Subject: above-knee leg for our field trial

Hello,

We run a rehabilitation clinic with a gait laboratory, and fit above-knee amputees who live by farm and market work. We need a passive prosthetic leg, thigh socket to foot. Our own workshop will assemble, fit and service it, 50 a year.

Wearers weigh 50 to 90 kg, and each leg is set to its wearer. The knee must not buckle when stood on. On level ground it should yield 10 to 15 degrees at heel strike, then free itself at the end of the step. It must bend 90 degrees for a chair. We want at least 18 N m against bending and less than 6 N m against straightening, both adjustable.

Our recordings at 90 kg show 900 N of weight and 0.66 N m per kg at the yielding knee, rising to 91 N m on a slope or stumble. Push-off straightens the knee with 86 N m, with the weight on the ball of the foot, 120 mm ahead of the ankle. Add 45 N m of side bending and 35 N m of twist. Expect a million steps a year and one service.

The reference wearer needs a left leg: knee centre 528 mm above the floor, foot 248 mm long, thigh cast 137 mm front to back at mid-height. It should stay on without a waist belt. At the knee, nothing may stand more than 65 mm inward or 95 mm outward of the leg's middle plane. Socket and shank should each shift 8 mm fore and aft, and toe-out should be free to set. Please aim for 2.9 kg complete.

People will walk barefoot in mud and dust, with no charging and only hand tools for repair. This is a middle-priced product: cost counts, but safety comes first. You have the usual orthopaedic maker's workshop and suppliers, for machining, sheet work, casting, plastics, rubber, wood, printing, laminating, heat treatment and coating.

Regards,
Trial coordinator

---

**What each phase of a step asks**

At heel strike the load passes behind the knee, which must yield but not fold. Later it passes ahead, and the knee must come free. The cases at 90 kg:

- Yielding in walking: 0.66 × 90 = 59 N m. Slope or stumble: 91 N m.
- Holding the knee: I put the yielding hinge 35 mm behind the knee axis, so the hold carries 91 + 900 × 0.035 = 122 N m.
- Push-off: 86 N m against the extension stop. At the ankle it is 900 × 0.12 = 108 N m, or 117 N m with side bending.

**Three hinges, switched by the wearer's weight**

| Choice | Options at the brief's limits | Result |
|---|---|---|
| Hold in stance | Friction brake: 122 N m at friction 0.45 and 23 mm radius needs 11.8 kN, 13 times the wearer's weight | loses |
| | Latch on its own locking hinge | chosen |
| Yield at heel strike | One coil spring, 26 mm outside, 4.9 mm wire: 3.1 kN gives 1,420 MPa before the curvature factor | loses |
| | Nested pair: about 1,030 MPa in the outer spring | chosen |
| Swing resistance | Oil cylinder: 20 N m on a 30 mm crank is 670 N, or 3.3 MPa in a 16 mm bore, held by seals that a field workshop can't easily renew | loses |
| | Friction pads and a one-way clutch | chosen |
| Shank | Polypropylene: at 11 MPa, 117 N m needs a solid rod 48 mm across | loses |
| | Aluminium tube, 38 × 2 mm | chosen |

The locking hinge lies 136 mm below the knee and 13 mm ahead. Load behind it holds the latch under the linking member, and load ahead rocks the latch back 3°. The bias spring (2.9 N/mm, 7.5 mm compressed, 44 mm above the hinge) gives about 1 N m. Friction apart, 900 N overcomes that just over 1 mm ahead of the axis.

**A latch that can't be cammed out**

Both lock faces stand square to a line through the lock pin. That line leans back 16° and passes 25 mm behind the knee, so 122 N m becomes 4.9 kN. The load has no component that pushes the latch out, wet or dry. On two prongs 4.9 mm wide, with about 3.8 mm of flat overlap, that is 4,900 / (2 × 4.9 × 3.8) = 132 MPa.

The latch is forked because the linking member's tail swings down between the plates as the knee bends. The tail is 31 mm wide and the fork 31.6. Released, the tip moves 99 × tan 3° = 5.2 mm and clears the 4.4 mm overlap by 0.8 mm.

**Yield that fits 50 to 90 kg**

The pair gives 197 + 73 = 270 N/mm. Its seat goes in one of three holes, for arms of 22, 26 or 30 mm. At 90 kg, 59 N m less 6 of preload, over about 260 N m/rad, is 12°; the other two settings come out alike. At the 20° stop the longest arm has grown to 31.3 mm, and 3.1 kN on it is 97 N m, above the 91 required. A rocker under the head plate lets the coils close evenly.

The hinge bushes are 24 mm apart. Half the spring force plus side bending gives (1,550 + 45,000/24) / (10 × 7) = 49 MPa, against 140 for PTFE-lined steel.

**Extension stop on a short arm**

A cross pin 17.5 mm from the knee axis ends both extension and, in the far end of its slot, flexion. Push-off puts 86/0.0175 = 4.9 kN on it. A nylon insert spreads this to 13 MPa, about half of what nylon bears for good. Two set screws move its steel shoe 0.5 mm either way, to set the 0.3 mm latch gap on the finished knee.

**Two resistances from one nut**

Six disc springs press both pads on the side plates with 1.5 kN. The small pad always works: 0.27 × 1,500 × 11.85 mm = 4.8 N m. The large pad rides on a clutch that grips only in bending: 0.45 × 1,500 × 23 mm = 15.5 N m. Together they give 20.3 N m. The discs go flat at 2.4 kN, which puts 25 N m on a clutch rated 28.5, and any further turn would overload it. So the shaft steps down from 10 mm to an M8 thread, and the step stops the nut's washer, which is bonded to the wider one over the discs, 0.75 mm further in than it is set. That is 1.85 kN on new pads: 19 N m on the clutch, and 5.9 against straightening. From there to 1.35 kN is about 1 mm of pad wear. Past that the step keeps the nut from restoring 18 N m, and the pads must be renewed. The long nut stack points outward, where there is more room.

**A socket that seals at its floor**

Suction holds the socket, with a one-way valve in its wall. An 8 mm polypropylene disc is welded into the bowl. Four M5 screws from below clamp floor and disc between connector and cup with 10 kN. At friction 0.2 and about 25 mm radius that holds 50 N m of twist. The cup's threads are blind, so one O-ring closes the only air path at the floor.

**Pieces, at 50 a year**

This volume pays for a foot mould and a socket form, but not for forging or casting dies. The knee is machined from solid.

| Pieces | Material | Process and what it asks |
|---|---|---|
| Head plate, linking member, footplate, connectors, pylon clamp | 7075-T6 | milled; inside corners take a cutter radius; keyways broached |
| Side plates, 6 mm | 7075-T6 | laser blank, edge milled; faces hard anodised for the pads |
| Rear block, socket cup | 6061-T6 | milled |
| Dampers | 6061-T6 | turned; the small one broached |
| Pylon | 6061-T6 | turned, slit, powder-coated |
| Ankle plug | 7075-T6 | turned, tenon milled |
| Knee shaft | 16MnCr5 | turned, hardened, ground |
| Stance pin | stainless 420 | turned, hardened, ground |
| Lock, stop and latch pins | 42CrMo4 | turned, zinc-plated with fits masked |
| Spring seat, rocker, stop shoe | 42CrMo4 | turned or milled, zinc-plated |
| T-nuts; bias spring | stainless 303; 304 | milled; coiled |
| Plain bushes | phosphor bronze | turned, pressed in |
| Friction pads | phenolic laminate | cut from sheet |
| Stop insert; collar | PA6; acetal | milled; turned and milled |
| Socket; floor disc | polypropylene | formed from sheet; milled |
| End pad | foam | cut from sheet |
| Foot | natural rubber | moulded over plywood, foam and cord ply |

Bought parts are the stance springs, clutch, needle thrust bearings, disc springs, lined bushes, valve, seal, keys, dowels, cross pin, washers, clips, lock nut and screws. There are no cables or hoses.

**Assembly and service**

1. Build the stance unit: linking member, stop, springs, head plate, stance pin. The pin's set screw is reached through the socket slot.
2. On the inner plate, fit rear block, bias spring, latch, lock pin and stop pin.
3. Pass the shaft through with the large damper; add the stance unit and close with the outer plate.
4. Add the small damper, discs and nut, then pylon, foot and socket.

Damping is set at the nut and the latch gap from the front. An 8 mm spanner reaches the socket slide through the collar while the leg is worn. The stance springs are renewed at the yearly service.

**Check against the brief**

- 50 to 90 kg: three spring settings, met by calculation; strength to be tested. The head plate's peak is estimated at 280 MPa, against a yield of about 500.
- Yield 10 to 15°: met by calculation, 12° at 50, 70 and 90 kg, and 10 to 14° between them.
- No buckling, self-release: missed; once mended, to be tested in walking. The latch holds only a knee that has swung fully straight; short of that there is just the friction. A spring must straighten the knee against up to 6 N m of friction, the shank's weight and the latch, which the knee pushes aside at the end; its force, and its push in sitting, have to be worked out.
- 90° for sitting: met as travel from full extension, with nothing to spare; to be checked again with the gaiter on. But the socket starts 7° forward of the shank, so it ends at 90 − 7 = 83° to it. If the trial needs 90° between thigh and shank, the stop pin's slot must run 7° further, and the rear block's top must be lowered, as the head plate's tail would just touch it. Squatting is not possible.
- Resistance: met by calculation, 20.3 and 4.8 N m as set; to be tested wet. One nut moves both together, and both targets hold from about 1.35 to 1.85 kN. Wear of 0.1 mm costs about 3%, and friction doesn't adapt to walking speed. Whether 1 mm of pad lasts the year between services is to be tested.
- Side bending: 49 MPa at the stance bushes; the whole leg is to be tested.
- Twist of 35 N m: about 50 by calculation at socket floor and pylon clamp; hinges and ankle to be tested.
- A million steps: missed, by estimate; once mended, to be tested. At 90 kg the springs work near their fatigue limit, hence the yearly change; so, by estimate, does the 7075 round the stance hinge. That metal isn't changed yearly, so it needs more section, sized for fatigue, at some weight. It must still pass through the latch's fork, which leaves 0.3 mm a side.
- Knee height 528 mm and foot 248 mm: met. The socket follows the cast, 137 mm inside.
- No waist belt: suction, to be tested on wearers.
- Room at the knee: met, 55.5 mm inward and 82 mm outward.
- Shift of 8 mm: met, about 10 mm each way at both slides. Toe-out: free.
- 2.9 kg: missed. The pieces add up to about 3.3 kg. I see no cheap cure, and a safer knee will add to it: can the trial accept a heavier leg?
- Mud and dust: missed; once mended, to be tested. The knee is open and its needle bearings have no seals. Grit in the 0.3 mm latch gap could keep the latch out, so a washable gaiter must enclose the knee, within the room allowed there. Its cut and fastening have to be worked out, as no fold of it may reach the latch. It also holds in the dampers' heat: 20.3 + 4.8 N m over a 60° swing is 26 J a step, so the friction is to be tested hot. The foot bolt needs retightening at service, as the wood gives.
- Hand tools, no charging: met for settings, springs and pins; worn bushes and the clutch are pressed in and need a press. So spares come with these already fitted, at a higher price.
- Middle price: not costed; the machined and bought pieces have to be priced at 50 a year before release.

**A knee that can still give way**

The model that follows has no straightening spring, no gaiter and no stronger stance hinge yet. All three hold up its release, and so do the pricing and the trial's answers on weight and sitting angle.

design.py (build123d, millimetres) builds the pieces and their assembly, and ends with product, the parts list, where each made piece names the folder of its shop programs. Its other words: bodies: what moves as one, the first standing still; joins: how the copies of a body hold; joints: a tree, each at 0 in the pose drawn; after: joints that move first; holds_by: the pair that keeps a setting, or hand, or load; flexible: thin and springy; stops: copies that meet at the end of a range; springs: their two ends; order: each copy with the way it comes from, and how far; show: about six seconds of the product at work; comes_out: pulls right out; carries: the load of its use; yearly: how many are made in a year; spec: the ratings, loads, sizes and flows of such a product; tools: tool points with their payload. Part 1 of 3:

FILE: design.py
"""Passive above-knee prosthetic leg: socket, three-hinge knee with latch and friction dampers, pylon, rubber foot."""
import functools
import math
from bisect import bisect
from itertools import accumulate

from build123d import *


LEAD_IN = 0.4
BASE = (Align.CENTER, Align.CENTER, Align.MIN)
HANG = (Align.CENTER, Align.CENTER, Align.MAX)

# ---------------------------------------------------------------- axes, as (x, z) from the knee axis
KNEE_HEIGHT = 528
LOCK_AT = (-13, -136)
TILT = 7  # at full extension the linking member and the head plate lean forward by this
STANCE_AT = (37, 15)  # in the tilted frame
LOCK_RANGE, KNEE_RANGE, STANCE_RANGE = 3, 90, 20

# ---------------------------------------------------------------- post
PLATE_T, POST_GAP = 6, 42
PLATE_IN = POST_GAP / 2
PLATE_OUT = PLATE_IN + PLATE_T
HEAD_D, SHANK_FRONT, SHANK_REAR = 52, -12.5, 14
EAR_FRONT, EAR_TOP, EAR_BOTTOM, EAR_R = -31, -123, -149, 10
BLOCK_REAR, BLOCK_TOP, BLOCK_BOTTOM, BLOCK_R = 30, -78, -107, 3
BLOCK_FRONT_TOP = -83.5  # the top falls toward the front, under the tail's path in stance flexion
BLOCK_LAND = 5  # the released latch lies flat on it
BLOCK_SCREWS = [(22, -84.5), (22, -100)]
BLOCK_TAP_DEPTH, BLOCK_DRILL_DEPTH = 7.5, 10
BLOCK_DOWELS, BLOCK_DOWEL, BLOCK_DOWEL_OUT, BLOCK_DOWEL_DEPTH = [(15.5, -87), (15.5, -102)], (4, 10), 3.7, 4  # they carry the push-off, the screws only clamp
INSIDE_R = 3.2
BUSH_D, BUSH_L, SHAFT_HOLE_D = 12, 4.8, 10.6  # pressed from the inner face against a shoulder
PLAY, BUSH_PRESS, BUSH_PLAY = 0.03, 0.05, 0.06  # pressing closes a bush's bore by 0.03
REAM_STOCK, REAM_RUN_OUT = 0.2, 0.5
DOWEL_SEAT_D = BLOCK_DOWEL[0] + PLAY  # the dowels are tight in the block and slip into the plates
STOP_PIN_R, STOP_PIN_D, STOP_PIN_ANGLE = 17.5, 10, 16  # below the knee axis and so far round to the rear
STOP_PIN_AT = (STOP_PIN_R * math.sin(math.radians(STOP_PIN_ANGLE)), -STOP_PIN_R * math.cos(math.radians(STOP_PIN_ANGLE)))
STOP_SPIGOT_D, STOP_SPIGOT_L, STOP_SEAT_DEPTH = 8, 4.5, 4.5  # the seats are blind, so that the pads' tracks are whole
STOP_PIN_L = POST_GAP - 0.4  # between its shoulders: the plates close on the thrust bearings, clear of the pin
# A short latch pin stands on each plate, and the spring tail swings through between them. Its seat lies near the shank's neutral axis:
# 145 MPa with 122 N m on the latch, and -100 MPa at push-off
LATCH_PIN_AT, LATCH_PIN_D = (-2, -57), 9
LATCH_SPIGOT_D, LATCH_SPIGOT_L, LATCH_SEAT_DEPTH = 7, 1.4, 1.5

# ---------------------------------------------------------------- lock
# Both lock faces stand square to the line from the lock pin, so the load passes through the pin and can't cam the latch out, wet or dry.
LATCH_LEAN, LATCH_REACH, LATCH_GAP = 16, 99, 0.3
LATCH_OVERLAP, LATCH_TIP_T = 4.4, 4.8

# ---------------------------------------------------------------- linking member: hub and nose upright, tail in the tilted frame
LINK_W = 31
HUB_W, NOSE_W, EYE_W = POST_GAP - 8, POST_GAP - 0.6, 16.8  # the thrust bearings lie on the hub; the wide nose takes in the wall ahead of the slot
HUB_FRONT, HUB_R, HUB_CORNER_R, BAND_R, NOSE_FROM_R = -12.5, 12, 5, 40, 15
SLOT_W = STOP_PIN_D + 1
SLOT_OUTER_R = STOP_PIN_R + SLOT_W / 2
WEB_FOOT, WEB_FRONT, WEB_TOP = (4, 11), 11, 18  # a web from hub to eye closes the slot into a ring, and the head plate rests on it
LIP_REAR, LIP_BOTTOM, LIP_R, STEP_R = -0.5, -46, 5, 2.6
EYE_R, EYE_POST_REAR = 9, 43
LOWER_TAIL_BOTTOM, LOWER_TAIL_END, LOWER_POCKET_FLOOR = -20, 78, -16
TAIL_R, TAIL_LAND = 2, 5  # the upper tail lies flat on the land at full stance flexion
LOWER_TAIL_TOP, LOWER_TAIL_TIP = (STANCE_AT[1] - (x - STANCE_AT[0]) * math.tan(math.radians(STANCE_RANGE)) - 0.05 for x in (LOWER_TAIL_END - TAIL_LAND, LOWER_TAIL_END))
KEY_W, KEY_SEAT_DEPTH, KEYWAY_TO = 3, 1.8, 6.4  # two keys DIN 6885 A 3 x 3 in each hub, fore and aft on a 10 mm shaft

# ---------------------------------------------------------------- extension stop, measured ahead of the stop pin's axis
# A nylon insert on a steel shoe: 86 N m at push-off is 13 MPa on its seat, half of what nylon bears for good. Two set screws move the shoe by 0.5 mm either way, which is
# 0.7 mm at the latch, and a third screw draws it onto their tips. They are set from the front, on the finished knee, until a 0.3 feeler passes over the prongs
INSERT_LIP, INSERT_T, INSERT_H, INSERT_L = 2, 2.5, SLOT_W - 0.4, POST_GAP - 2
SHOE_T, SHOE_BEVEL, SHOE_TRAVEL, STOP_WALL = 4, 1.5, 0.5, 8
SHOE_FACE = STOP_PIN_D / 2 + INSERT_T
STOP_FLOOR = SHOE_FACE + SHOE_T + SHOE_TRAVEL
STOP_SCREW, STOP_SCREW_Y, SHOE_SCREW = (6, 8), 11, (3, 12)

# ---------------------------------------------------------------- head plate and stance springs, in the tilted frame
RAIL_FRONT, RAIL_REAR, RAIL_BOTTOM, RAIL_TOP, RAIL_R, RAIL_STEP = -35, 47, 21, 31, 2, 1.5
LUG_FRONT, LUG_ROOT_R, EAR_LOBE_R, EAR_ROOT_R = 21.5, 8, 10, 8
# The pocket's roof is 4 mm thick: 3.1 kN in the rear grooves gives 180 MPa there, and 280 MPa at most anywhere in the head plate.
UPPER_TAIL_TOP, UPPER_TAIL_END, UPPER_POCKET_FLOOR, ROOF_R = 29, 79, 25, 1  # the pocket is open at the rear, or its end would rub the coils
# The pin is held fast in the eye and swings in a flanged, PTFE-lined steel bush in each ear. They stand 24 mm apart:
# 45 N m of side bending and the full spring force give 50 MPa, against 140 for such a bush
STANCE_BUSH, STANCE_FLANGE = (10, 12, 7), (18, 1)
FORK_W, FORK_FRONT, FORK_END = EYE_W + 2 * STANCE_FLANGE[1] + 0.2, 26, 54
STANCE_PIN_D, STANCE_PIN_HEAD_D, STANCE_PIN_HEAD_T, STANCE_PIN_PLAY = STANCE_BUSH[0], 11, 2, 0.01
PIN_WAIST, PIN_SCREW = (9, 5), (4, 4)  # a set screw in the crown of the eye bears on the pin's waist
CLIP_GROOVE_D, CLIP_GROOVE_W, CLIP_T, CLIP_D, STANCE_PIN_TIP = 6, 0.8, 0.7, 12, (8, 2)  # DIN 6799 6
LEVER_ARMS = (22, 26, 30)  # for wearers of 50, 70 and 90 kg; each grows by 2 mm over the stroke
LEVER_ARM = LEVER_ARMS[0]  # as set
# Outside, wire, active turns and free length of a nested pair, 197 and 73 N/mm; each has a dead turn at each end. Walking asks 0.66 N m a kg, or 12 deg: a range of shear, with
# the curvature factor, of 560, 680 and 770 MPa on the three arms. On the longest, the 20 deg stop leaves 1.2 mm to solid, at 1390 MPa (1030 without that factor, 0.56 of the
# wire's strength): it is for stumbles and slopes, and the springs are renewed each year.
OUTER_SPRING, INNER_SPRING = (26, 4.9, 3.1, 37.7), (15.2, 3, 6.1, 36.7)
POCKET_W = OUTER_SPRING[0] + 0.6
SEAT_D, SEAT_T, SEAT_SPIGOT_D, SEAT_SPIGOT_H, PEG_D, PEG_H = 15.8, 1, 8.8, 4, 3, 1.5  # the inner spring stands on the seat, whose rim centres the outer
ROCKER_D, ROCKER_H, ROCKER_EDGE, ROCKER_ROOF, ROCKER_BEVEL = 24, 4.8, 0.5, 12, 0.8  # the upper seat rocks on a rib, so that the coils close evenly
ROCKER_DISH = (10, 1.5)  # it breaks the rib into two feet, which load the pocket's roof beside its walls
RIB_R, RIB_ROOT_R, GROOVE_R, GROOVE_DEPTH, GROOVE_Y = 1.9, 1.5, 2, 0.8, (5, 11.2)  # greased
SPRING_BOTTOM, SPRING_TOP = LOWER_POCKET_FLOOR, UPPER_POCKET_FLOOR + GROOVE_DEPTH - ROCKER_H
SPRING_X = STANCE_AT[0] + LEVER_ARM

# ---------------------------------------------------------------- footplate and latch
FOOTPLATE_W, FOOTPLATE_FRONT, FOOTPLATE_REAR, FOOTPLATE_TOP, FOOTPLATE_BOTTOM = NOSE_W, -44, 41, -139, -153
LOCK_BOSS_FRONT, LOCK_BOSS_TOP, LOCK_BOSS_R, LATCH_ROOT_R = -23, -126, 8, 5
LATCH_REAR, LATCH_BEND_Z, LATCH_BEND_R = 8, -79, 20
LATCH_PAD, LATCH_HEEL, LATCH_CRADLE = (-52, -62), (-4.5, -69), 0.5  # each prong rests in a cradle on its latch pin; on the ramp above it the straightening knee pushes the latch aside
STRUT_FOOT, WINDOW = -11, [(-7.4, -124), (1.5, -124), (1.5, -50)]
PRONG_GAP, PRONG_ROOT = LINK_W + 0.6, -83
LOCK_PIN_D, LOCK_PIN_L, LOCK_PIN_HEAD_D, LOCK_PIN_HEAD_T = 10, 68, 15, 3
LOCK_PIN_HOLES, LOCK_PIN_HOLE_D = (55.5, 59.8, 64.1), 2.4
LOCK_BUSH_D, LOCK_BUSH_L, LOCK_BUSH_Y = 13, 10, PLATE_IN - 0.1  # one at each end of the bore, standing just proud of it
HAIRPIN_WIRE, HAIRPIN_ANGLE = 2, 45
BIAS_Z, BIAS_D, BIAS_WIRE, BIAS_COILS, BIAS_FREE, BIAS_POCKET_D = -92, 12, 1.2, 5, 29, 13
BIAS_FROM, BIAS_TO = 5.5, 27

# ---------------------------------------------------------------- slides: 8 mm T-slots, connectors with round spigots
NECK_W, NECK_H, TEE_W, TEE_H, HEAD_SLOT_END, HEAD_NECK_END = 8, 2.5, 14, 4.5, 40, 45
NUT_L, NUT_PLAY, NUT_R, NUT_SLOT = 58, 0.3, 1, (36, 5.4)  # each end pulls by itself, and the middle is slotted for lightness
NUT_END_STOP = HEAD_SLOT_END + NUT_R + math.sqrt((TEE_W / 2 - NUT_R) ** 2 - (TEE_W / 2 - NUT_PLAY - NUT_R) ** 2)  # the round end of the head plate's slot
SLIDE_SCREW_X = 24.5
FLANGE_T, SPIGOT_ROOT_R = 6, 1
UPPER_FLANGE, LOWER_FLANGE = (NUT_L, LINK_W, 2), (NUT_L + 1, 38, 14)  # length, width, corner radius
SOCKET_X, PYLON_X = 4, 2

# ---------------------------------------------------------------- knee shaft and dampers, along y
SHAFT_D, SHAFT_TIP, JOURNAL_D = 10, -82, 20
SHAFT_HEAD_D, SHAFT_HEAD_T, SHAFT_RELIEF_R, SHAFT_BORE_D, SHAFT_BORE_L = 35, 3, 0.5, 14, 23
LINK_KEY_L, DAMPER_KEY_L, DAMPER_KEY_Y = 28, 10, -36.5
# The pads run on the hard-anodised plates. At 1.5 kN the small one (friction 0.27) gives 4.8 N m at 2 MPa, and the large one (0.45) 15.5 N m at 1.7 MPa
PAD_T, SMALL_PAD, LARGE_PAD = 3, (13.4, 34), (40, 52)
SMALL_D, SMALL_L = 37, 17
PAD_SEAT, PAD_PLAY = 1.5, 0.3
LARGE_D, LARGE_L = 52, 25.5
LARGE_SEAM_AT, LARGE_SEAM_W, LARGE_SEAM_DEPTH = 6, 0.8, 0.4
LARGE_RECESS_D, LARGE_RECESS = 36, 7
CLUTCH = (JOURNAL_D, 26, 16)  # HF 2016, 28.5 N m
CLUTCH_SEAT_D = CLUTCH[1] - 0.03  # R6, the catalogue's seat in light metal
DAMPER_BUSH_D, DAMPER_BUSH_L = 22, LARGE_L + PAD_SEAT - LARGE_RECESS - CLUTCH[2]  # it centres the drum for the clutch
DAMPER_BUSH_PLAY = 0.09  # its wall is thin, and pressing closes its bore by 0.04
THRUST_SMALL, THRUST_LARGE, CAGE_T, RACE_T = (10, 24), (20, 35), 2, 1  # AXK 1024 and 2035 with AS washers
# DIN 2093: bore, outside, thickness, cone as fitted (0.8 free). Six in series give 1.5 kN after 2.7 mm, or 2.2 turns of the nut;
# they go flat at 2.4 kN, which is 25 N m on the clutch.
DISC, DISC_PAIRS = (10.2, 28, 1.25, 0.35), 3
DAMPER_WASHER, DAMPER_WASHER_SEAT, SHAFT_WASHER = (10.5, 30, 2.5), 2, (10.5, 28, 4)  # ISO 7093 and DIN 6340, hardened, under the discs' rims
SMALL_Y = -(PLATE_OUT + PAD_T - PAD_SEAT)
DISCS_Y = SMALL_Y - SMALL_L + DAMPER_WASHER_SEAT - DAMPER_WASHER[2]
DISC_H = DISC[2] + DISC[3]
# The shaft steps down to its thread, and the step stops the nut's washer 0.75 further in than as set: 1.85 kN on new pads
THREAD_D, NUT_WASHER = 8, (8.4, 16, 1.6)  # ISO 7089, hardened
THREAD_START = DISCS_Y - 2 * DISC_PAIRS * DISC_H - SHAFT_WASHER[2] + 0.75
LARGE_Y = PLATE_OUT + PAD_T
JOURNAL_START = LARGE_Y - PAD_SEAT
LARGE_THRUST_Y = LARGE_Y + LARGE_L - LARGE_RECESS
SHAFT_HEAD_Y = LARGE_THRUST_Y + CAGE_T + 2 * RACE_T

# ---------------------------------------------------------------- socket: sealed at its floor, and held on the thigh by suction
COLLAR_D, COLLAR_H = 75, 16
COLLAR_SKIRT = (71.4, 10)  # bore and depth; it leaves the spanner's head 1 mm of room
# Inside the collar the connector has a waist, and on that a round table with a spigot for the socket's floor
WAIST_L, WAIST_R, WAIST_BORE, TABLE_D, TABLE_T, SPIGOT_D, SPIGOT_L = 25, 5.1, 16, 70, 5.5, 20, 4
TABLE_ROOT_R = 2  # it ends at the socket screws' washers
TABLE_Z, TABLE_REBATE, COLLAR_PRESS, HEAD_HOLE_D = FLANGE_T + COLLAR_H, (67, 2), 0.1, 10  # the collar's lip lies in the rebate, under the socket
# From x, from y, height: through two windows on the inner side an 8 mm spanner swings 75 deg on each bolt of the socket slide, while the leg is worn
SPANNER_WINDOW, SLIDE_WASHER = (20, -3, 7), (5.3, 9, 1)
SOCKET_WALL, FLOOR_FACED = 5, 0.5  # the floor is faced flat outside
FLOOR_T = SOCKET_WALL - FLOOR_FACED
TABLE_UNDER, SOCKET_Z = TABLE_Z - TABLE_T, TABLE_Z - FLOOR_FACED
# Height, front, rear of each section, and how square it is. Above 140 mm it turns square against twisting on the thigh,
# and flares into a brim that is widest at the rear, where the wearer sits
SOCKET_ROWS = [(0, -37, 36.5, 0), (1, -40, 39, 0), (6, -48, 45, 0), (13, -57, 50, 0), (21, -62, 53, 0), (32, -65, 56, 0), (84, -69, 66, 0), (138, -72, 75, 0), (180, -74, 78, 1.5),
               (220, -76, 81, 2.5), (235, -78, 86, 2.5), (243, -83, 94, 2.5), (250, -93, 108, 2.5), (260, -110, 130, 2.5)]
SOCKET_H, BRIM_W, BRIM_R = 250, 5.5, 2
# A disc of the socket's plastic fills the bottom of the bowl, and carries the wall out beyond the table's edge.
# The weld's bead lies beside the land at its rim
FLOOR_DISC_T, FLOOR_DISC_BORE, FLOOR_DISC_LAND = 8, 38, 0.5
# Four screws from below clamp floor and disc between table and cup with 10 kN, for 50 N m of grip against twist.
# Conical washers DIN 6796 follow the plastic's creep. The cup's threads are blind, so the O-ring closes the only way for air
SOCKET_SCREW_AT, SOCKET_SCREW, CONE_WASHER = (14, 23), (5, 20), (5.3, 11, 1.2, 0.2)
VALVE_Z, VALVE_ANGLE, VALVE_STEM, VALVE_PITCH, VALVE_HEAD, VALVE_BORE = 48, 120, (10, 6), 1, (16, 7), 3  # screwed into the front of the inner side
CUP_D, CUP_T, CUP_RECESS = 74, 5, (FLOOR_DISC_BORE, 1)
CUP_BOSS_D, CUP_BOSS_L, BOSS_HOLE_D = 10, FLOOR_DISC_T - 1, 11  # the threads lie in bosses that reach into the disc and stay clear of the floor
CUP_TAP_DEPTH, CUP_DRILL_DEPTH = 9, 10.5
SEAL, SEAL_GROOVE_W, SEAL_GROOVE_DEPTH = (66, 2), 2.7, 1.5  # O-ring, bore and cord; it lies on the disc, round all its holes
END_PAD = (80, 12)
CUP_Z = TABLE_Z + FLOOR_T + FLOOR_DISC_T

# ---------------------------------------------------------------- pylon and foot
FOOT_H = 116
PYLON_D, PYLON_BORE = 38, 34
PYLON_L = KNEE_HEIGHT + FOOTPLATE_BOTTOM - FLANGE_T - FOOT_H
PYLON_SPIGOT_D, PYLON_SPIGOT_BORE, PYLON_SPIGOT_L, PYLON_SPIGOT_HOLLOW = PYLON_BORE - 0.2, 27, 35, 32  # bonded with epoxy
# The tube's upper end is bored, slit on the inner side and clamped on the connector: slackened, it turns for toe-out, and comes off to be cut to the wearer
PYLON_SEAT_D, PYLON_SEAT_L, PYLON_SEAT_PLAY, PYLON_SLIT, CONNECTOR_HOLLOW = 34.2, 60, 0.06, (2.5, 30), (30, 30)
CLAMP_D, CLAMP_H, CLAMP_BELOW, CLAMP_PLAY = 43, 10, 5.5, 0.1  # the dark band under the flange; it stands clear of the slide screws' heads and their key
CLAMP_LUGS, CLAMP_LUG_R, CLAMP_SCREW, CLAMP_SCREW_Y, CLAMP_SEAT_D = (8, 10, 30), 3.2, (5, 16), 25, 9  # front, rear, out; M5 at 4 N m grips with 50 N m
CROSS_PIN_D, CROSS_PIN_L, CROSS_PIN_IN = 5, 35, 24  # from the inner side, where the tube doesn't bend
PLUG_FLANGE_T, TENON, TENON_L, TENON_BORE, PLUG_THREAD_L = 3, (36, 26), 60, 20, 16  # the tenon carries the ankle's moments; M10 foot bolt
MORTISE_PLAY, MORTISE_DEPTH, FLANGE_RECESS = 0.1, PLUG_FLANGE_T + TENON_L, PLUG_FLANGE_T + 0.5  # the tenon stands on the mortise's floor, and the flange is clear
FOOT_BOLT = (10, 35)  # tightened to 15 N m
FOOT_WASHER = (10.5, 25, 4)  # DIN 7349
# Height; front and rear; outer and inner side at the heel; outer and inner side at the ball; skew of the toe line. From the pylon's axis.
FOOT_ROWS = [
    (0, -167, 45, -31, 22, -29, 54, 0.5),
    (3, -175, 52, -37, 27, -35, 61, 0.5),
    (10, -180, 56, -40, 31, -39, 65, 0.5),
    (19, -149, 55, -39, 31, -35, 64, 0.5),
    (27, -127, 52, -36, 31, -30, 60, 0.5),
    (37, -107, 47, -34, 30, -25, 53, 0.45),
    (50, -84, 42, -31, 29, -23, 42, 0.3),
    (63, -60, 39, -29, 28, -24, 32, 0.1),
    (75, -44, 38, -28, 27, -26, 28, 0),
    (89, -38, 38, -27, 27, -27, 27, 0),
    (FOOT_H, -37, 37, -26, 26, -26, 26, 0),
]
# Tip, root, y at the tip, y at the root, width, height
TOES = [(-192, -100, 52, 44, 33, 30), (-187, -104, 28, 24, 22, 25), (-179, -98, 10, 7, 22, 24), (-168, -90, -8, -8, 21, 23), (-153, -80, -25, -24, 20, 22)]
TOE_LIFT, HEEL_TO_TOE_ROOTS = 2, 200
NAIL_DEPTH = 0.7  # a flat over each toe's tip
SEAM_FROM, SEAM_TO, SEAM_D = (-45, 5), (-122, 24), 1.2  # the mould's seam down the instep, as (x, y)
SOLE_T, PLY_T, HEEL_LAYER_T, FOREFOOT_LAYER_T, SKIN, CORE_SPLIT, BOLT_WELL_D = 5, 2, 15, 8, 4, -22, 26
CORE_Z = SOLE_T + PLY_T
ANKLE_Z, KEEL_Z = CORE_Z + 2 * HEEL_LAYER_T, CORE_Z + 2 * FOREFOOT_LAYER_T
# The keel runs forward under the instep to just behind the ball, and leans toward the big toe
ANKLE_OVAL, KEEL_REAR, KEEL_ROOT_R = (66, 46), CORE_SPLIT - SKIN / 2, 4
KEEL_FRONT, KEEL_TIP_Y, KEEL_W, KEEL_TIP_T, KEEL_SLOPE, KEEL_TOP = -98, 12, 32, 6, 33, 62
RAMP_TOP = KEEL_FRONT + (KEEL_TOP - KEEL_Z - KEEL_TIP_T) / math.tan(math.radians(KEEL_SLOPE))

CLEARANCE = {3: 3.4, 4: 4.5, 5: 5.5, 10: 11}
COUNTERSINK = {4: 9}  # ISO 10642


# ================================================================ helpers
def turned(point, angle):
    """A side-view point, turned counter-clockwise about the knee axis."""
    c, s = math.cos(math.radians(angle)), math.sin(math.radians(angle))
    return point[0] * c - point[1] * s, point[0] * s + point[1] * c


def on_link(x, z):
    """An upright point in the linking member's tilted frame."""
    return turned((x, z), -TILT)


def on_latch(behind, reach):
    """An upright point at this reach from the lock pin along the line of the latch's load, and so far behind that line."""
    x, z = turned((behind, reach), -LATCH_LEAN)
    return LOCK_AT[0] + x, LOCK_AT[1] + z


def on_stop(ahead, radius):
    """A point of the linking member at this radius from the knee axis, and so far ahead of the stop pin."""
    return on_link(*turned((-ahead, -radius), STOP_PIN_ANGLE))


def stop_place(ahead, y=0):
    """A place on the linking member in line with the stop pin; its z points forward, square to the pin's radius, and its y runs along the pin."""
    x, z = on_stop(ahead, STOP_PIN_R)
    return Pos(x, y, z) * Rot(0, TILT - STOP_PIN_ANGLE - 90, 0)


def rounded(sketch, corners):
    """Rounds the corners (x, y, radius) of the sketch that is being built."""
    for x, y, radius in corners:
        fillet(sketch.vertices().sort_by_distance((x, y, 0))[0], radius)


def outline(corners):
    """A polygon of corners (x, y) or (x, y, radius)."""
    with BuildSketch() as shape:
        Polygon(*[c[:2] for c in corners], align=None)
        rounded(shape, [c for c in corners if len(c) == 3])
    face = shape.sketch.face()
    return face if face.normal_at().Z > 0 else -face


def side(y):
    """A sketch plane for side views, at y; it faces -y."""
    return Plane.XZ.offset(-y)


def across(y, way=1):
    """A plane at y whose normal is +y or -y, for holes and round pieces."""
    return Plane(origin=(0, y, 0), x_dir=(1, 0, 0), z_dir=(0, way, 0))


def bore_along_y(at, d, width):
    """A through bore with a lead-in at both mouths."""
    r, w = d / 2, width / 2
    with BuildPart() as cutter:
        with BuildSketch():
            add(outline([(0, -w), (r + LEAD_IN, -w), (r, LEAD_IN - w), (r, w - LEAD_IN), (r + LEAD_IN, w), (0, w)]))
        revolve(axis=Axis.Y)
    return Pos(at[0], 0, at[1]) * cutter.part


def reamed(d, depth):
    """A blind reamed hole that hangs from z = 0, with the drilled run-out under it."""
    with BuildPart() as cutter:
        Cylinder(d / 2, depth, align=HANG)
        Cylinder((d - REAM_STOCK) / 2, depth + REAM_RUN_OUT, align=HANG)
        Cone(d / 2, d / 2 + 0.2, 0.2, align=HANG)
    return cutter.part


def tee_slot(mouth_z, way):
    """The T-slot's section in y and z; way is the direction from its mouth into the metal."""
    half = [(NECK_W / 2, mouth_z), (NECK_W / 2, mouth_z + way * NECK_H), (TEE_W / 2, mouth_z + way * NECK_H), (TEE_W / 2, mouth_z + way * (NECK_H + TEE_H))]
    return outline(half + [(-y, z) for y, z in reversed(half)])


def rims(builder, *diameters):
    """The circular edges of these diameters."""
    return [e for e in builder.edges().filter_by(GeomType.CIRCLE) if any(abs(2 * e.radius - d) < 1e-3 for d in diameters)]


def ring(bore, outside, length, edge=0.0):
    with BuildPart() as piece:
        Cylinder(outside / 2, length, align=BASE)
        Hole(bore / 2)
        if edge:
            chamfer(rims(piece, bore, outside), edge)
    return piece.part


def even(rows, count):
    """Rows at even steps along curves that pass through the given ones and never overshoot them."""
    steps = [math.hypot(b[0] - a[0], max(abs(v - u) for u, v in zip(a[1:], b[1:]))) for a, b in zip(rows, rows[1:])]
    rates = [[(v - u) / h for u, v in zip(a, b)] for a, b, h in zip(rows, rows[1:], steps)]
    slopes = [rates[0], *([2 * p * q / (p + q) if p * q > 0 else 0 for p, q in zip(a, b)] for a, b in zip(rates, rates[1:])), rates[-1]]
    out = []
    for i in range(count):
        s, k = i * sum(steps) / (count - 1), 0
        while k < len(steps) - 1 and s > steps[k]:
            s, k = s - steps[k], k + 1
        t, h = s / steps[k], steps[k]
        out.append([(1 + 2 * t) * (1 - t) ** 2 * a + t * (1 - t) ** 2 * h * p + t * t * (3 - 2 * t) * b + t * t * (t - 1) * h * q for a, b, p, q in zip(rows[k], rows[k + 1], slopes[k], slopes[k + 1])])
    return out


# ================================================================ post
PLATE_SEATS = [((0, 0), BUSH_D, BUSH_L), (STOP_PIN_AT, STOP_SPIGOT_D, STOP_SEAT_DEPTH), (LATCH_PIN_AT, LATCH_SPIGOT_D, LATCH_SEAT_DEPTH)]


def side_plate(way):
    """A side plate with its inner face at y = 0; way is the side that its friction face looks to."""
    with BuildPart() as plate:
        with BuildSketch(side(way * PLATE_T / 2)) as shape:
            add(outline([
                (SHANK_FRONT, 0), (SHANK_FRONT, EAR_TOP, INSIDE_R), (EAR_FRONT, EAR_TOP, EAR_R), (EAR_FRONT, EAR_BOTTOM, EAR_R), (SHANK_REAR, EAR_BOTTOM, EAR_R),
                (SHANK_REAR, BLOCK_BOTTOM, INSIDE_R), (BLOCK_REAR, BLOCK_BOTTOM, BLOCK_R), (BLOCK_REAR, BLOCK_TOP, BLOCK_R), (SHANK_REAR, BLOCK_TOP, INSIDE_R), (SHANK_REAR, 0)]))
            Circle(HEAD_D / 2)
            rounded(shape, [(x, -math.sqrt((HEAD_D / 2) ** 2 - x * x), INSIDE_R) for x in (SHANK_FRONT, SHANK_REAR)])
        extrude(amount=PLATE_T / 2, both=True)
        chamfer([e for f in plate.faces().filter_by(Plane.XZ) for e in f.outer_wire().edges()], LEAD_IN)
        add(Pos(0, way * PLATE_T / 2, 0) * bore_along_y(LOCK_AT, LOCK_PIN_D, PLATE_T), mode=Mode.SUBTRACT)
        inner_face = across(0, -way).location
        with Locations(inner_face):
            Hole(SHAFT_HOLE_D / 2)
        for (x, z), d, depth in PLATE_SEATS:
            with Locations(Pos(x, 0, z) * inner_face):
                CounterSinkHole(d / 2, d / 2 + LEAD_IN, depth=depth, counter_sink_angle=90)
        with Locations(*[Pos(x, 0, z) * inner_face for x, z in BLOCK_DOWELS]):
            add(reamed(DOWEL_SEAT_D, BLOCK_DOWEL_DEPTH), mode=Mode.SUBTRACT)
        with Locations(*[Pos(x, 0, z) * across(way * PLATE_T, way).location for x, z in (LATCH_PIN_AT, *BLOCK_SCREWS)]):
            CounterSinkHole(CLEARANCE[4] / 2, COUNTERSINK[4] / 2, counter_sink_angle=90)
    return plate.part


def make_outer_plate():
    return side_plate(-1)


def make_inner_plate():
    return side_plate(1)


def latch_back_x(z):
    """Where the latch's back stands at height z when it is released."""
    a = math.radians(LOCK_RANGE)
    return LOCK_AT[0] + (LATCH_REAR - LOCK_AT[0]) / math.cos(a) + (z - LOCK_AT[1]) * math.tan(a)


BLOCK_FRONT = latch_back_x(BLOCK_FRONT_TOP - BLOCK_LAND) + 0.05


def make_rear_block():
    with BuildPart() as block:
        with BuildSketch(Plane.XZ):
            add(outline([(BLOCK_FRONT, BLOCK_BOTTOM, 0.5), (BLOCK_REAR, BLOCK_BOTTOM, BLOCK_R), (BLOCK_REAR, BLOCK_TOP, BLOCK_R),
                         (latch_back_x(BLOCK_FRONT_TOP) + 0.05, BLOCK_FRONT_TOP, 0.5), (BLOCK_FRONT, BLOCK_FRONT_TOP - BLOCK_LAND)]))
        extrude(amount=PLATE_IN, both=True)
        with Locations(*[Pos(x, 0, z) * across(way * PLATE_IN, way).location for x, z in BLOCK_SCREWS for way in (1, -1)]):
            Cylinder(2, BLOCK_TAP_DEPTH, align=HANG, mode=Mode.SUBTRACT)
            Cylinder(3.3 / 2, BLOCK_DRILL_DEPTH, align=HANG, mode=Mode.SUBTRACT)
        with Locations(*[Pos(x, 0, z) * across(way * PLATE_IN, way).location for x, z in BLOCK_DOWELS for way in (1, -1)]):
            add(reamed(BLOCK_DOWEL[0], BLOCK_DOWEL[1] - BLOCK_DOWEL_OUT), mode=Mode.SUBTRACT)
        with Locations(Plane(origin=(BLOCK_FRONT, 0, BIAS_Z), z_dir=(-1, 0, 0))):
            CounterSinkHole(BIAS_POCKET_D / 2, BIAS_POCKET_D / 2 + LEAD_IN, depth=BIAS_TO - BLOCK_FRONT, counter_sink_angle=90)
    return block.part


def make_stop_pin():
    with BuildPart() as pin:
        Cylinder(STOP_PIN_D / 2, STOP_PIN_L)
        Cylinder((STOP_SPIGOT_D - PLAY) / 2, STOP_PIN_L + 2 * STOP_SPIGOT_L)
        ends = pin.edges().filter_by(GeomType.CIRCLE).sort_by(Axis.Z)
        chamfer([ends[0], ends[-1]], LEAD_IN)
    return pin.part


def make_latch_pin():
    """From the plate's inner face along +z."""
    with BuildPart() as pin:
        Cylinder(LATCH_PIN_D / 2, PLATE_IN - PRONG_GAP / 2, align=BASE)
        Cylinder((LATCH_SPIGOT_D - PLAY) / 2, LATCH_SPIGOT_L, align=HANG)
        ends = pin.edges().filter_by(GeomType.CIRCLE).sort_by(Axis.Z)
        chamfer([ends[0], ends[-1]], 0.3)
        Hole(2)  # M4
    return pin.part


def make_knee_bush():
    return ring(SHAFT_D + BUSH_PLAY, BUSH_D + BUSH_PRESS, BUSH_L, 0.3)


def make_lock_bush():
    return ring(LOCK_PIN_D + BUSH_PLAY, LOCK_BUSH_D + BUSH_PRESS, LOCK_BUSH_L, LEAD_IN)


def make_damper_bush():
    return ring(JOURNAL_D + DAMPER_BUSH_PLAY, DAMPER_BUSH_D + BUSH_PRESS, DAMPER_BUSH_L, 0.2)


def make_stance_bush():
    """From the face of its flange along +z."""
    bore, outside, length = STANCE_BUSH
    with BuildPart() as bush:
        Cylinder((outside + BUSH_PRESS) / 2, length, align=BASE)
        chamfer(bush.edges().sort_by(Axis.Z)[-1], 0.3)
        Cylinder(STANCE_FLANGE[0] / 2, STANCE_FLANGE[1], align=BASE)
        Hole((bore + PLAY) / 2)
    return bush.part


# ================================================================ linking member and head plate
def spring_pocket():
    """The pocket in which the stance springs are shifted, seen from above; it runs out of the tail's end."""
    first = STANCE_AT[0] + LEVER_ARMS[0]
    with BuildSketch() as pocket:
        with Locations(((first + UPPER_TAIL_END + STEP_R) / 2, 0)):
            SlotCenterToCenter(UPPER_TAIL_END + STEP_R - first, POCKET_W)
    return pocket.sketch


SPRING_PLACES = [(STANCE_AT[0] + arm, 0) for arm in LEVER_ARMS]
STOP_HOLES = [(-STOP_SCREW_Y, STOP_SCREW[0]), (0, CLEARANCE[SHOE_SCREW[0]]), (STOP_SCREW_Y, STOP_SCREW[0])]


def stop_slot():
    """The stop pin's way through the linking member, with the pocket for the stop at its front end."""
    start, end_play = STOP_PIN_ANGLE - TILT - 90, math.degrees((SLOT_W - STOP_PIN_D - 0.1) / 2 / STOP_PIN_R)
    with BuildSketch() as slot:
        SlotArc(Edge.make_circle(STOP_PIN_R, start_angle=start, end_angle=start + KNEE_RANGE - end_play), SLOT_W)
        add(outline([on_stop(0, HUB_R), (*on_stop(STOP_FLOOR, HUB_R), STEP_R), (*on_stop(STOP_FLOOR, SLOT_OUTER_R), STEP_R), on_stop(0, SLOT_OUTER_R)]))
    return slot.sketch


def make_linking_member():
    face_reach, lean = LATCH_REACH + LATCH_GAP, math.radians(LATCH_LEAN)
    corner = on_latch(LATCH_OVERLAP / 2, face_reach)
    step_front = on_link(LIP_REAR, corner[1] + (corner[0] - LIP_REAR) * math.tan(lean))
    arm, square = turned(corner, LATCH_LEAN)
    band_foot = on_link(*on_latch(LATCH_OVERLAP / 2, face_reach - square - math.sqrt(BAND_R**2 - arm**2)))
    band_top = (math.sqrt(BAND_R**2 - LOWER_TAIL_BOTTOM**2), LOWER_TAIL_BOTTOM)
    wall, slant = STOP_FLOOR + STOP_WALL, math.radians(STOP_PIN_ANGLE)
    brow, chin = on_stop(wall, HUB_R), on_stop(wall, (HUB_FRONT + wall * math.cos(slant)) / math.sin(slant))
    eye_front, shoulder = STANCE_AT[0] - math.sqrt(EYE_R**2 - (WEB_TOP - STANCE_AT[1]) ** 2), (math.sqrt(SLOT_OUTER_R**2 - LOWER_TAIL_TOP**2), LOWER_TAIL_TOP)
    with BuildSketch() as body:
        with BuildLine():
            Polyline(on_link(0, HUB_R), on_link(HUB_FRONT, HUB_R), brow, chin, on_link(HUB_FRONT, LIP_BOTTOM), on_link(LIP_REAR, LIP_BOTTOM), step_front, on_link(*corner), band_foot)
            RadiusArc(band_foot, band_top, -BAND_R)
            Polyline(band_top, (LOWER_TAIL_END, LOWER_TAIL_BOTTOM), (LOWER_TAIL_END, LOWER_TAIL_TIP), (LOWER_TAIL_END - TAIL_LAND, LOWER_TAIL_TOP), shoulder)
            RadiusArc(shoulder, on_stop(0, SLOT_OUTER_R), SLOT_OUTER_R)
            Polyline(on_stop(0, SLOT_OUTER_R), on_stop(STOP_FLOOR, SLOT_OUTER_R), on_stop(STOP_FLOOR, HUB_R), on_stop(0, HUB_R))
            ThreePointArc(on_stop(0, HUB_R), on_link(HUB_R, 0), on_link(0, HUB_R))
        make_face()
        rounded(body, [
            (*on_link(HUB_FRONT, HUB_R), HUB_CORNER_R), (*brow, HUB_CORNER_R), (*chin, HUB_CORNER_R), (*on_link(HUB_FRONT, LIP_BOTTOM), LIP_R), (*step_front, STEP_R), (*on_link(*corner), 0.3),
            (*band_foot, STEP_R), (*band_top, HUB_CORNER_R), (LOWER_TAIL_END, LOWER_TAIL_BOTTOM, TAIL_R), (*on_stop(STOP_FLOOR, SLOT_OUTER_R), STEP_R), (*on_stop(STOP_FLOOR, HUB_R), STEP_R)])
    with BuildSketch() as web:
        add(outline([WEB_FOOT, (WEB_FOOT[0], -5), (EYE_POST_REAR, -5), (EYE_POST_REAR, WEB_TOP), (WEB_FRONT, WEB_TOP)]))
        with Locations(STANCE_AT):
            Circle(EYE_R)
        add(body.sketch)
        add(stop_slot(), mode=Mode.SUBTRACT)
        neck = STANCE_AT[1] - math.sqrt(EYE_R**2 - (EYE_POST_REAR - STANCE_AT[0]) ** 2)
        rounded(web, [(*WEB_FOOT, STEP_R), (eye_front, WEB_TOP, STEP_R), (EYE_POST_REAR, neck, STEP_R), (EYE_POST_REAR, LOWER_TAIL_TOP, STEP_R)])
    with BuildSketch() as nose:
        add(body.sketch)
        # Its upper edge is clear of the thrust bearings; its rear edge is a radius.
        add(outline([on_stop(0, NOSE_FROM_R), on_stop(2 * wall, NOSE_FROM_R), on_link(-30, -60), *[(band_foot[0] * r / BAND_R, band_foot[1] * r / BAND_R) for r in (70, STOP_PIN_R)]]), mode=Mode.INTERSECT)
    with BuildSketch() as hub:
        Circle(SLOT_OUTER_R - 0.5)
        Rectangle(2 * wall, 2 * wall, align=(Align.MAX, Align.CENTER))
        add(body.sketch, mode=Mode.INTERSECT)
    with BuildPart() as link:
        for shape, width in ((body, LINK_W), (hub, HUB_W), (nose, NOSE_W), (web, EYE_W)):
            extrude(Plane.XZ * shape.sketch, amount=width / 2, both=True)
        add(bore_along_y((0, 0), SHAFT_D, HUB_W), mode=Mode.SUBTRACT)
        Box(2 * KEYWAY_TO, HUB_W, KEY_W, mode=Mode.SUBTRACT)
        add(bore_along_y(STANCE_AT, STANCE_PIN_D, EYE_W), mode=Mode.SUBTRACT)
        with Locations((STANCE_AT[0], 0, STANCE_AT[1])):
            Cylinder(PIN_SCREW[0] / 2, EYE_R + 1, align=BASE, mode=Mode.SUBTRACT)
        for y, d in STOP_HOLES:
            with Locations(stop_place(STOP_FLOOR - 1, y)):
                Cylinder(d / 2, STOP_WALL + 2, align=BASE, mode=Mode.SUBTRACT)
        extrude(Pos(0, 0, LOWER_POCKET_FLOOR) * spring_pocket(), amount=WEB_TOP - LOWER_POCKET_FLOOR, mode=Mode.SUBTRACT)
        with Locations(*[(x, y, LOWER_POCKET_FLOOR) for x, y in SPRING_PLACES]):
            Cylinder(PEG_D / 2, PEG_H, align=HANG, mode=Mode.SUBTRACT)
    return link.part


def make_stop_insert():
    """About the stop pin's axis, which is y; its back looks to +z."""
    with BuildPart() as insert:
        with Locations((0, 0, INSERT_LIP)):
            Box(INSERT_H, INSERT_L, SHOE_FACE - INSERT_LIP, align=BASE)
        Cylinder(STOP_PIN_D / 2, INSERT_L, rotation=(90, 0, 0), mode=Mode.SUBTRACT)
    return insert.part


def make_stop_shoe():
    """The insert is bonded on z = 0; the bevels clear the pocket's corners."""
    with BuildPart() as shoe:
        Box(INSERT_H, INSERT_L, SHOE_T, align=BASE)
        chamfer(shoe.edges().filter_by(Axis.Y).group_by(Axis.Z)[-1], SHOE_BEVEL)
        Hole(SHOE_SCREW[0] / 2)
    return shoe.part


def fork_pocket(front):
    """The room for the linking member's web and eye, seen from below."""
    with BuildSketch() as pocket:
        with Locations(((front + FORK_END) / 2, 0)):
            RectangleRounded(FORK_END - front, FORK_W, STEP_R)
    return pocket.sketch


def roofed(plan):
    """The head plate's pocket, with a radius between its walls and its roof."""
    with BuildPart() as pocket:
        extrude(plan, amount=UPPER_POCKET_FLOOR)
        fillet(pocket.faces().sort_by(Axis.Z)[-1].edges(), ROOF_R)
    return pocket.part


def make_head_plate():
    x, z = STANCE_AT
    with BuildPart() as head:
        with BuildSketch(Plane.XZ) as shape:
            add(outline([
                (RAIL_FRONT, RAIL_TOP, RAIL_R), (RAIL_FRONT, RAIL_BOTTOM, RAIL_R), (0, RAIL_BOTTOM, 20), (WEB_FRONT, WEB_TOP), (LUG_FRONT, WEB_TOP, LUG_ROOT_R), (LUG_FRONT, z - EAR_LOBE_R, RAIL_R),
                (x, z - EAR_LOBE_R), (x, z), (UPPER_TAIL_END, z, TAIL_R), (UPPER_TAIL_END, UPPER_TAIL_TOP, TAIL_R), (RAIL_REAR + RAIL_STEP, UPPER_TAIL_TOP, STEP_R), (RAIL_REAR, RAIL_TOP, RAIL_R)]))
            with Locations(STANCE_AT):
                Circle(EAR_LOBE_R)
            rounded(shape, [(x + EAR_LOBE_R, z, EAR_ROOT_R)])
        extrude(amount=LINK_W / 2, both=True)
        extrude(Plane.YZ.offset(RAIL_FRONT) * tee_slot(RAIL_TOP, -1), amount=HEAD_SLOT_END - RAIL_FRONT, dir=(1, 0, 0), mode=Mode.SUBTRACT)
        with Locations((HEAD_SLOT_END, 0, RAIL_TOP - NECK_H)):
            Cylinder(TEE_W / 2, TEE_H, align=HANG, mode=Mode.SUBTRACT)
        with BuildSketch(Plane.XY.offset(RAIL_TOP)):
            SlotCenterPoint((HEAD_SLOT_END, 0), (HEAD_NECK_END, 0), NECK_W)
        extrude(amount=-NECK_H, mode=Mode.SUBTRACT)
        extrude(fork_pocket(WEB_FRONT), amount=WEB_TOP, mode=Mode.SUBTRACT)
        add(roofed(fork_pocket(FORK_FRONT) + spring_pocket()), mode=Mode.SUBTRACT)
        for px, _ in SPRING_PLACES:
            with BuildSketch(Plane.XY.offset(UPPER_POCKET_FLOOR + GROOVE_DEPTH - GROOVE_R)):
                with Locations(*[(px, way * sum(GROOVE_Y) / 2) for way in (-1, 1)]):
                    SlotCenterToCenter(GROOVE_Y[1] - GROOVE_Y[0], 2 * GROOVE_R, rotation=90)
                split(bisect_by=Plane.YZ.offset(px))
            revolve(axis=Axis((px, 0, UPPER_POCKET_FLOOR + GROOVE_DEPTH - GROOVE_R), (0, 1, 0)), mode=Mode.SUBTRACT)
        add(bore_along_y(STANCE_AT, STANCE_BUSH[1], LINK_W), mode=Mode.SUBTRACT)
    return head.part


def make_stance_pin():
    """From under its head along +z."""
    groove = LINK_W + 0.1
    with BuildPart() as pin:
        Cylinder(STANCE_PIN_HEAD_D / 2, STANCE_PIN_HEAD_T, align=HANG)
        Cylinder((STANCE_PIN_D - STANCE_PIN_PLAY) / 2, groove, align=BASE)
        chamfer(pin.edges().sort_by(Axis.Z)[-1], LEAD_IN)
        Cylinder(STANCE_PIN_TIP[0] / 2, groove + CLIP_GROOVE_W + STANCE_PIN_TIP[1], align=BASE)
        ends = pin.edges().filter_by(GeomType.CIRCLE).sort_by(Axis.Z)
        chamfer([ends[0], ends[-1]], 0.6)
        add(Pos(0, 0, groove) * ring(CLIP_GROOVE_D, STANCE_PIN_HEAD_D, CLIP_GROOVE_W), mode=Mode.SUBTRACT)
        add(Pos(0, 0, (LINK_W - PIN_WAIST[1]) / 2) * ring(PIN_WAIST[0], STANCE_PIN_HEAD_D, PIN_WAIST[1]), mode=Mode.SUBTRACT)
    return pin.part


def make_spring_seat():
    """Its peg drops into one of three holes, and the springs keep it there."""
    with BuildPart() as seat:
        Cylinder(SEAT_D / 2, SEAT_T, align=BASE)
        Cylinder(SEAT_SPIGOT_D / 2, SEAT_T + SEAT_SPIGOT_H, align=BASE)
        Cylinder(PEG_D / 2 - 0.05, PEG_H - 0.1, align=HANG)
        for end, size in ((0, 0.3), (-1, 1)):
            chamfer(seat.edges().filter_by(GeomType.CIRCLE).sort_by(Axis.Z)[end], size)
    return seat.part


def rocker_blank():
    """The rocker as turned, with the face for the springs on z = 0."""
    with BuildPart() as blank:
        Cylinder(ROCKER_D / 2, ROCKER_H, align=BASE)
        Cylinder(SEAT_SPIGOT_D / 2, SEAT_SPIGOT_H, align=HANG)
        ends = blank.edges().filter_by(GeomType.CIRCLE).sort_by(Axis.Z)
        chamfer([ends[0], ends[-1]], ROCKER_BEVEL)
        with Locations((0, 0, ROCKER_H)):
            Cylinder(ROCKER_DISH[0] / 2, ROCKER_DISH[1], align=HANG, mode=Mode.SUBTRACT)
    return blank.part

def make_spring_rocker():
    """Its rib runs along y, and lies in one of the head plate's three pairs of grooves."""
    r = ROCKER_D / 2
    eaves, ridge = (ROCKER_EDGE + run * math.tan(math.radians(ROCKER_ROOF)) for run in (-1, r))
    with BuildPart() as rocker:
        with BuildSketch(Plane.XZ) as roof:
            add(outline([(-r - 1, -r), (r + 1, -r), (r + 1, eaves), (0, ridge), (-r - 1, eaves)]))
            with Locations((0, ROCKER_H - RIB_R)):
                Circle(RIB_R)
            rounded(roof, [(way * RIB_R, ridge, RIB_ROOT_R) for way in (-1, 1)])
        extrude(amount=ROCKER_D, both=True)
        add(rocker_blank(), mode=Mode.INTERSECT)
    return rocker.part


def stance_coil(sizes, bottom, lefthand=False):
    """With ground ends, as fitted."""
    (outside, wire, active, _), length = sizes, SPRING_TOP - bottom
    with BuildPart() as spring:
        with BuildLine() as coil:
            Helix((length + wire / 2) / (active + 2), length + wire / 2, (outside - wire) / 2, center=(0, 0, -wire / 4), lefthand=lefthand)
        with BuildSketch(Plane(origin=coil.line @ 0, z_dir=coil.line % 0)):
            Circle(wire / 2)
        sweep(is_frenet=True)
        Box(2 * outside, 2 * outside, length, align=BASE, mode=Mode.INTERSECT)
    return spring.part


# ================================================================ footplate
def make_footplate():
    end_r, pad_x = (FOOTPLATE_TOP - FOOTPLATE_BOTTOM) / 2 - 0.5, LATCH_PIN_AT[0] + LATCH_PIN_D / 2 - LATCH_CRADLE
    tip_front, tip_rear = (on_latch(behind - LATCH_OVERLAP / 2, LATCH_REACH) for behind in (0, LATCH_TIP_T))
    with BuildPart() as plate:
        with BuildSketch(Plane.XZ):
            add(outline([
                (FOOTPLATE_FRONT, FOOTPLATE_TOP, end_r), (FOOTPLATE_FRONT, FOOTPLATE_BOTTOM, end_r), (FOOTPLATE_REAR, FOOTPLATE_BOTTOM, end_r), (FOOTPLATE_REAR, FOOTPLATE_TOP, end_r),
                (LATCH_REAR, FOOTPLATE_TOP, LATCH_ROOT_R), (LATCH_REAR, LATCH_BEND_Z, LATCH_BEND_R), (*tip_rear, 0.3), (*tip_front, 0.5), (pad_x, LATCH_PAD[0], 2), (pad_x, LATCH_PAD[1], INSIDE_R), (*LATCH_HEEL, INSIDE_R),
                (STRUT_FOOT, LOCK_BOSS_TOP, INSIDE_R), (LOCK_BOSS_FRONT, LOCK_BOSS_TOP, LOCK_BOSS_R), (LOCK_BOSS_FRONT, FOOTPLATE_TOP, INSIDE_R)]))
            add(outline([(*corner, STEP_R) for corner in WINDOW]), mode=Mode.SUBTRACT)
            with Locations((LATCH_PIN_AT[0] - LATCH_CRADLE, LATCH_PIN_AT[1])):
                Circle(LATCH_PIN_D / 2 + LATCH_CRADLE, mode=Mode.SUBTRACT)
        extrude(amount=FOOTPLATE_W / 2, both=True)
        with BuildSketch(Plane.YZ):
            add(outline([(-PRONG_GAP / 2, 0), (-PRONG_GAP / 2, PRONG_ROOT, INSIDE_R), (PRONG_GAP / 2, PRONG_ROOT, INSIDE_R), (PRONG_GAP / 2, 0)]))
            add(tee_slot(FOOTPLATE_BOTTOM, 1))
        extrude(amount=FOOTPLATE_REAR - FOOTPLATE_FRONT, both=True, mode=Mode.SUBTRACT)
        add(bore_along_y(LOCK_AT, LOCK_BUSH_D, FOOTPLATE_W), mode=Mode.SUBTRACT)
        with Locations(Plane(origin=(LATCH_REAR, 0, BIAS_Z), z_dir=(1, 0, 0))):
            Cylinder(BIAS_POCKET_D / 2, LATCH_REAR - BIAS_FROM, align=HANG, mode=Mode.SUBTRACT)
    return plate.part


def make_bias_spring():
    return ring(BIAS_D - 2 * BIAS_WIRE, BIAS_D, BIAS_TO - BIAS_FROM)


def make_lock_pin():
    """Clevis pin, from under its head along +z."""
    with BuildPart() as pin:
        Cylinder(LOCK_PIN_HEAD_D / 2, LOCK_PIN_HEAD_T, align=HANG)
        Cylinder((LOCK_PIN_D - PLAY) / 2, LOCK_PIN_L, align=BASE)
        ends = pin.edges().filter_by(GeomType.CIRCLE).sort_by(Axis.Z)
        chamfer([ends[0], ends[-1]], 0.8)
        with Locations(*[(0, 0, z) for z in LOCK_PIN_HOLES]):
            Cylinder(LOCK_PIN_HOLE_D / 2, 2 * LOCK_PIN_D, rotation=(0, 90, 0), mode=Mode.SUBTRACT)
    return pin.part


def make_hairpin_clip():
    """Its straight leg runs along x through the pin, and its bent leg springs round it."""
    hug = (LOCK_PIN_D + HAIRPIN_WIRE) / 2
    with BuildPart() as clip:
        with BuildLine() as wire:
            leg = Line((-9, 0), (16, 0))
            loop = JernArc(leg @ 1, leg % 1, 4.5, -225)
            waist = JernArc(loop @ 1, loop % 1, 6, 10)
            Spline(waist @ 1, (7.5, -3.4), (3.4, -5.3), (0, -hug), (-3.5, -6.2), (-6, -11), tangents=[waist % 1, (-0.3, -1)])
        with BuildSketch(Plane(origin=leg @ 0, z_dir=leg % 0)):
            Circle(HAIRPIN_WIRE / 2)
        sweep(path=wire.line)
    return clip.part


# ================================================================ knee shaft and dampers
def key_shape(length):
    with BuildSketch() as shape:
        SlotOverall(length, KEY_W, rotation=90)
    return shape.sketch


KEY_SEATS = [(0, LINK_KEY_L), (DAMPER_KEY_Y, DAMPER_KEY_L)]
KEY_FLOOR, KEY_TURNS = SHAFT_D / 2 - KEY_SEAT_DEPTH, (Rot(0, 90, 0), Rot(0, -90, 0))
SHAFT_RELIEF_AT = (JOURNAL_D / 2 + 0.2, SHAFT_HEAD_Y - SHAFT_RELIEF_R + 0.02)


def make_knee_shaft():
    """Along y, with its keyseats fore and aft."""
    r, thread_r, bore = (SHAFT_D - 0.01) / 2, (THREAD_D - 0.01) / 2, SHAFT_BORE_D / 2
    end = SHAFT_HEAD_Y + SHAFT_HEAD_T
    with BuildPart() as shaft:
        with BuildSketch():
            add(outline([
                (0, SHAFT_TIP), (thread_r - 1, SHAFT_TIP), (thread_r, SHAFT_TIP + 1), (thread_r, THREAD_START), (r - 0.2, THREAD_START), (r, THREAD_START + 0.2), (r, JOURNAL_START), (JOURNAL_D / 2 - 0.8, JOURNAL_START), (JOURNAL_D / 2, JOURNAL_START + 0.8), (JOURNAL_D / 2, SHAFT_HEAD_Y),
                (SHAFT_HEAD_D / 2, SHAFT_HEAD_Y), (SHAFT_HEAD_D / 2, end - 0.8), (SHAFT_HEAD_D / 2 - 0.8, end),
                (bore + LEAD_IN, end), (bore, end - LEAD_IN), (bore, end - SHAFT_BORE_L + bore / math.tan(math.radians(59))), (0, end - SHAFT_BORE_L)]))
            with Locations(SHAFT_RELIEF_AT):
                Circle(SHAFT_RELIEF_R, mode=Mode.SUBTRACT)
        revolve(axis=Axis.Y)
        for y, length in KEY_SEATS:
            for turn in KEY_TURNS:
                extrude(turn * Pos(0, y, KEY_FLOOR) * key_shape(length), amount=KEY_W, mode=Mode.SUBTRACT)
    return shaft.part


def key(length):
    with BuildPart() as piece:
        extrude(key_shape(length), amount=KEY_W)
    return piece.part


def make_small_damper():
    """From its pad side along +z; the keyways lie along x."""
    pad_seat, washer_seat = SMALL_PAD[1] + PAD_PLAY, DAMPER_WASHER[1] + PAD_PLAY
    with BuildPart() as damper:
        Cylinder(SMALL_D / 2, SMALL_L, align=BASE)
        Hole(SHAFT_D / 2)
        Cylinder(pad_seat / 2, PAD_SEAT, align=BASE, mode=Mode.SUBTRACT)
        with Locations((0, 0, SMALL_L)):
            Cylinder(washer_seat / 2, DAMPER_WASHER_SEAT, align=HANG, mode=Mode.SUBTRACT)
        chamfer(rims(damper, SMALL_D), 0.8)
        chamfer([*rims(damper, SHAFT_D), ShapeList(rims(damper, washer_seat)).sort_by(Axis.Z)[-1]], LEAD_IN)
        Box(2 * KEYWAY_TO, KEY_W, SMALL_L, align=BASE, mode=Mode.SUBTRACT)
    return damper.part


def make_large_damper():
    """From the pad's seat along +z; a short spigot centres the pad. Its lip stops the clutch, holds the bush and backs the thrust bearing."""
    with BuildPart() as damper:
        Cylinder(LARGE_D / 2, LARGE_L, align=BASE)
        Cylinder((LARGE_PAD[0] - PAD_PLAY) / 2, PAD_SEAT, align=HANG)
        Hole(DAMPER_BUSH_D / 2)
        with Locations((0, 0, -PAD_SEAT)):
            Cylinder(CLUTCH_SEAT_D / 2, CLUTCH[2], align=BASE, mode=Mode.SUBTRACT)
        with Locations((0, 0, LARGE_L)):
            Cylinder(LARGE_RECESS_D / 2, LARGE_RECESS, align=HANG, mode=Mode.SUBTRACT)
        chamfer([ShapeList(rims(damper, d)).sort_by(Axis.Z)[-1] for d in (LARGE_D, LARGE_RECESS_D)], 0.8)
        chamfer(ShapeList(rims(damper, DAMPER_BUSH_D)).sort_by(Axis.Z)[-1], 0.3)
        chamfer([ShapeList(rims(damper, d)).sort_by(Axis.Z)[0] for d in (CLUTCH_SEAT_D, LARGE_PAD[0] - PAD_PLAY)], LEAD_IN)
        add(Pos(0, 0, LARGE_SEAM_AT) * ring(LARGE_D - 2 * LARGE_SEAM_DEPTH, LARGE_D + 1, LARGE_SEAM_W), mode=Mode.SUBTRACT)
    return damper.part


def make_small_pad():
    """It passes over the keys, and its track lies outside the lip behind the knee bush."""
    return ring(*SMALL_PAD, PAD_T)


def make_large_pad():
    return ring(*LARGE_PAD, PAD_T)


def make_clutch():
    return ring(CLUTCH[0] + PLAY, CLUTCH[1], CLUTCH[2], LEAD_IN)


def thrust_race(size):
    return ring(size[0] + 0.1, size[1], RACE_T)


def thrust_cage(size):
    return ring(size[0] + 0.1, size[1] - 0.2, CAGE_T)


def conical(bore, outside, t, cone):
    """A disc spring or conical washer: its inner edge stands on z = 0 and its rim rises."""
    with BuildPart() as disc:
        with BuildSketch(Plane.XZ):
            add(outline([(bore / 2, 0), (bore / 2 + 0.5, 0), (outside / 2 - 0.5, cone), (outside / 2, cone), (outside / 2, cone + t), (outside / 2 - 0.5, cone + t), (bore / 2 + 0.5, t), (bore / 2, t)]))
        revolve(axis=Axis.Z)
    return disc.part


# ================================================================ slides, socket, pylon
SLIDE_SCREWS = [(-SLIDE_SCREW_X, 0), (SLIDE_SCREW_X, 0)]
SOCKET_SCREWS = [(x * SOCKET_SCREW_AT[0], y * SOCKET_SCREW_AT[1]) for x in (-1, 1) for y in (-1, 1)]
NUT_BODY_H, NUT_RIB_H = TEE_H - NUT_PLAY, NECK_H - 0.5
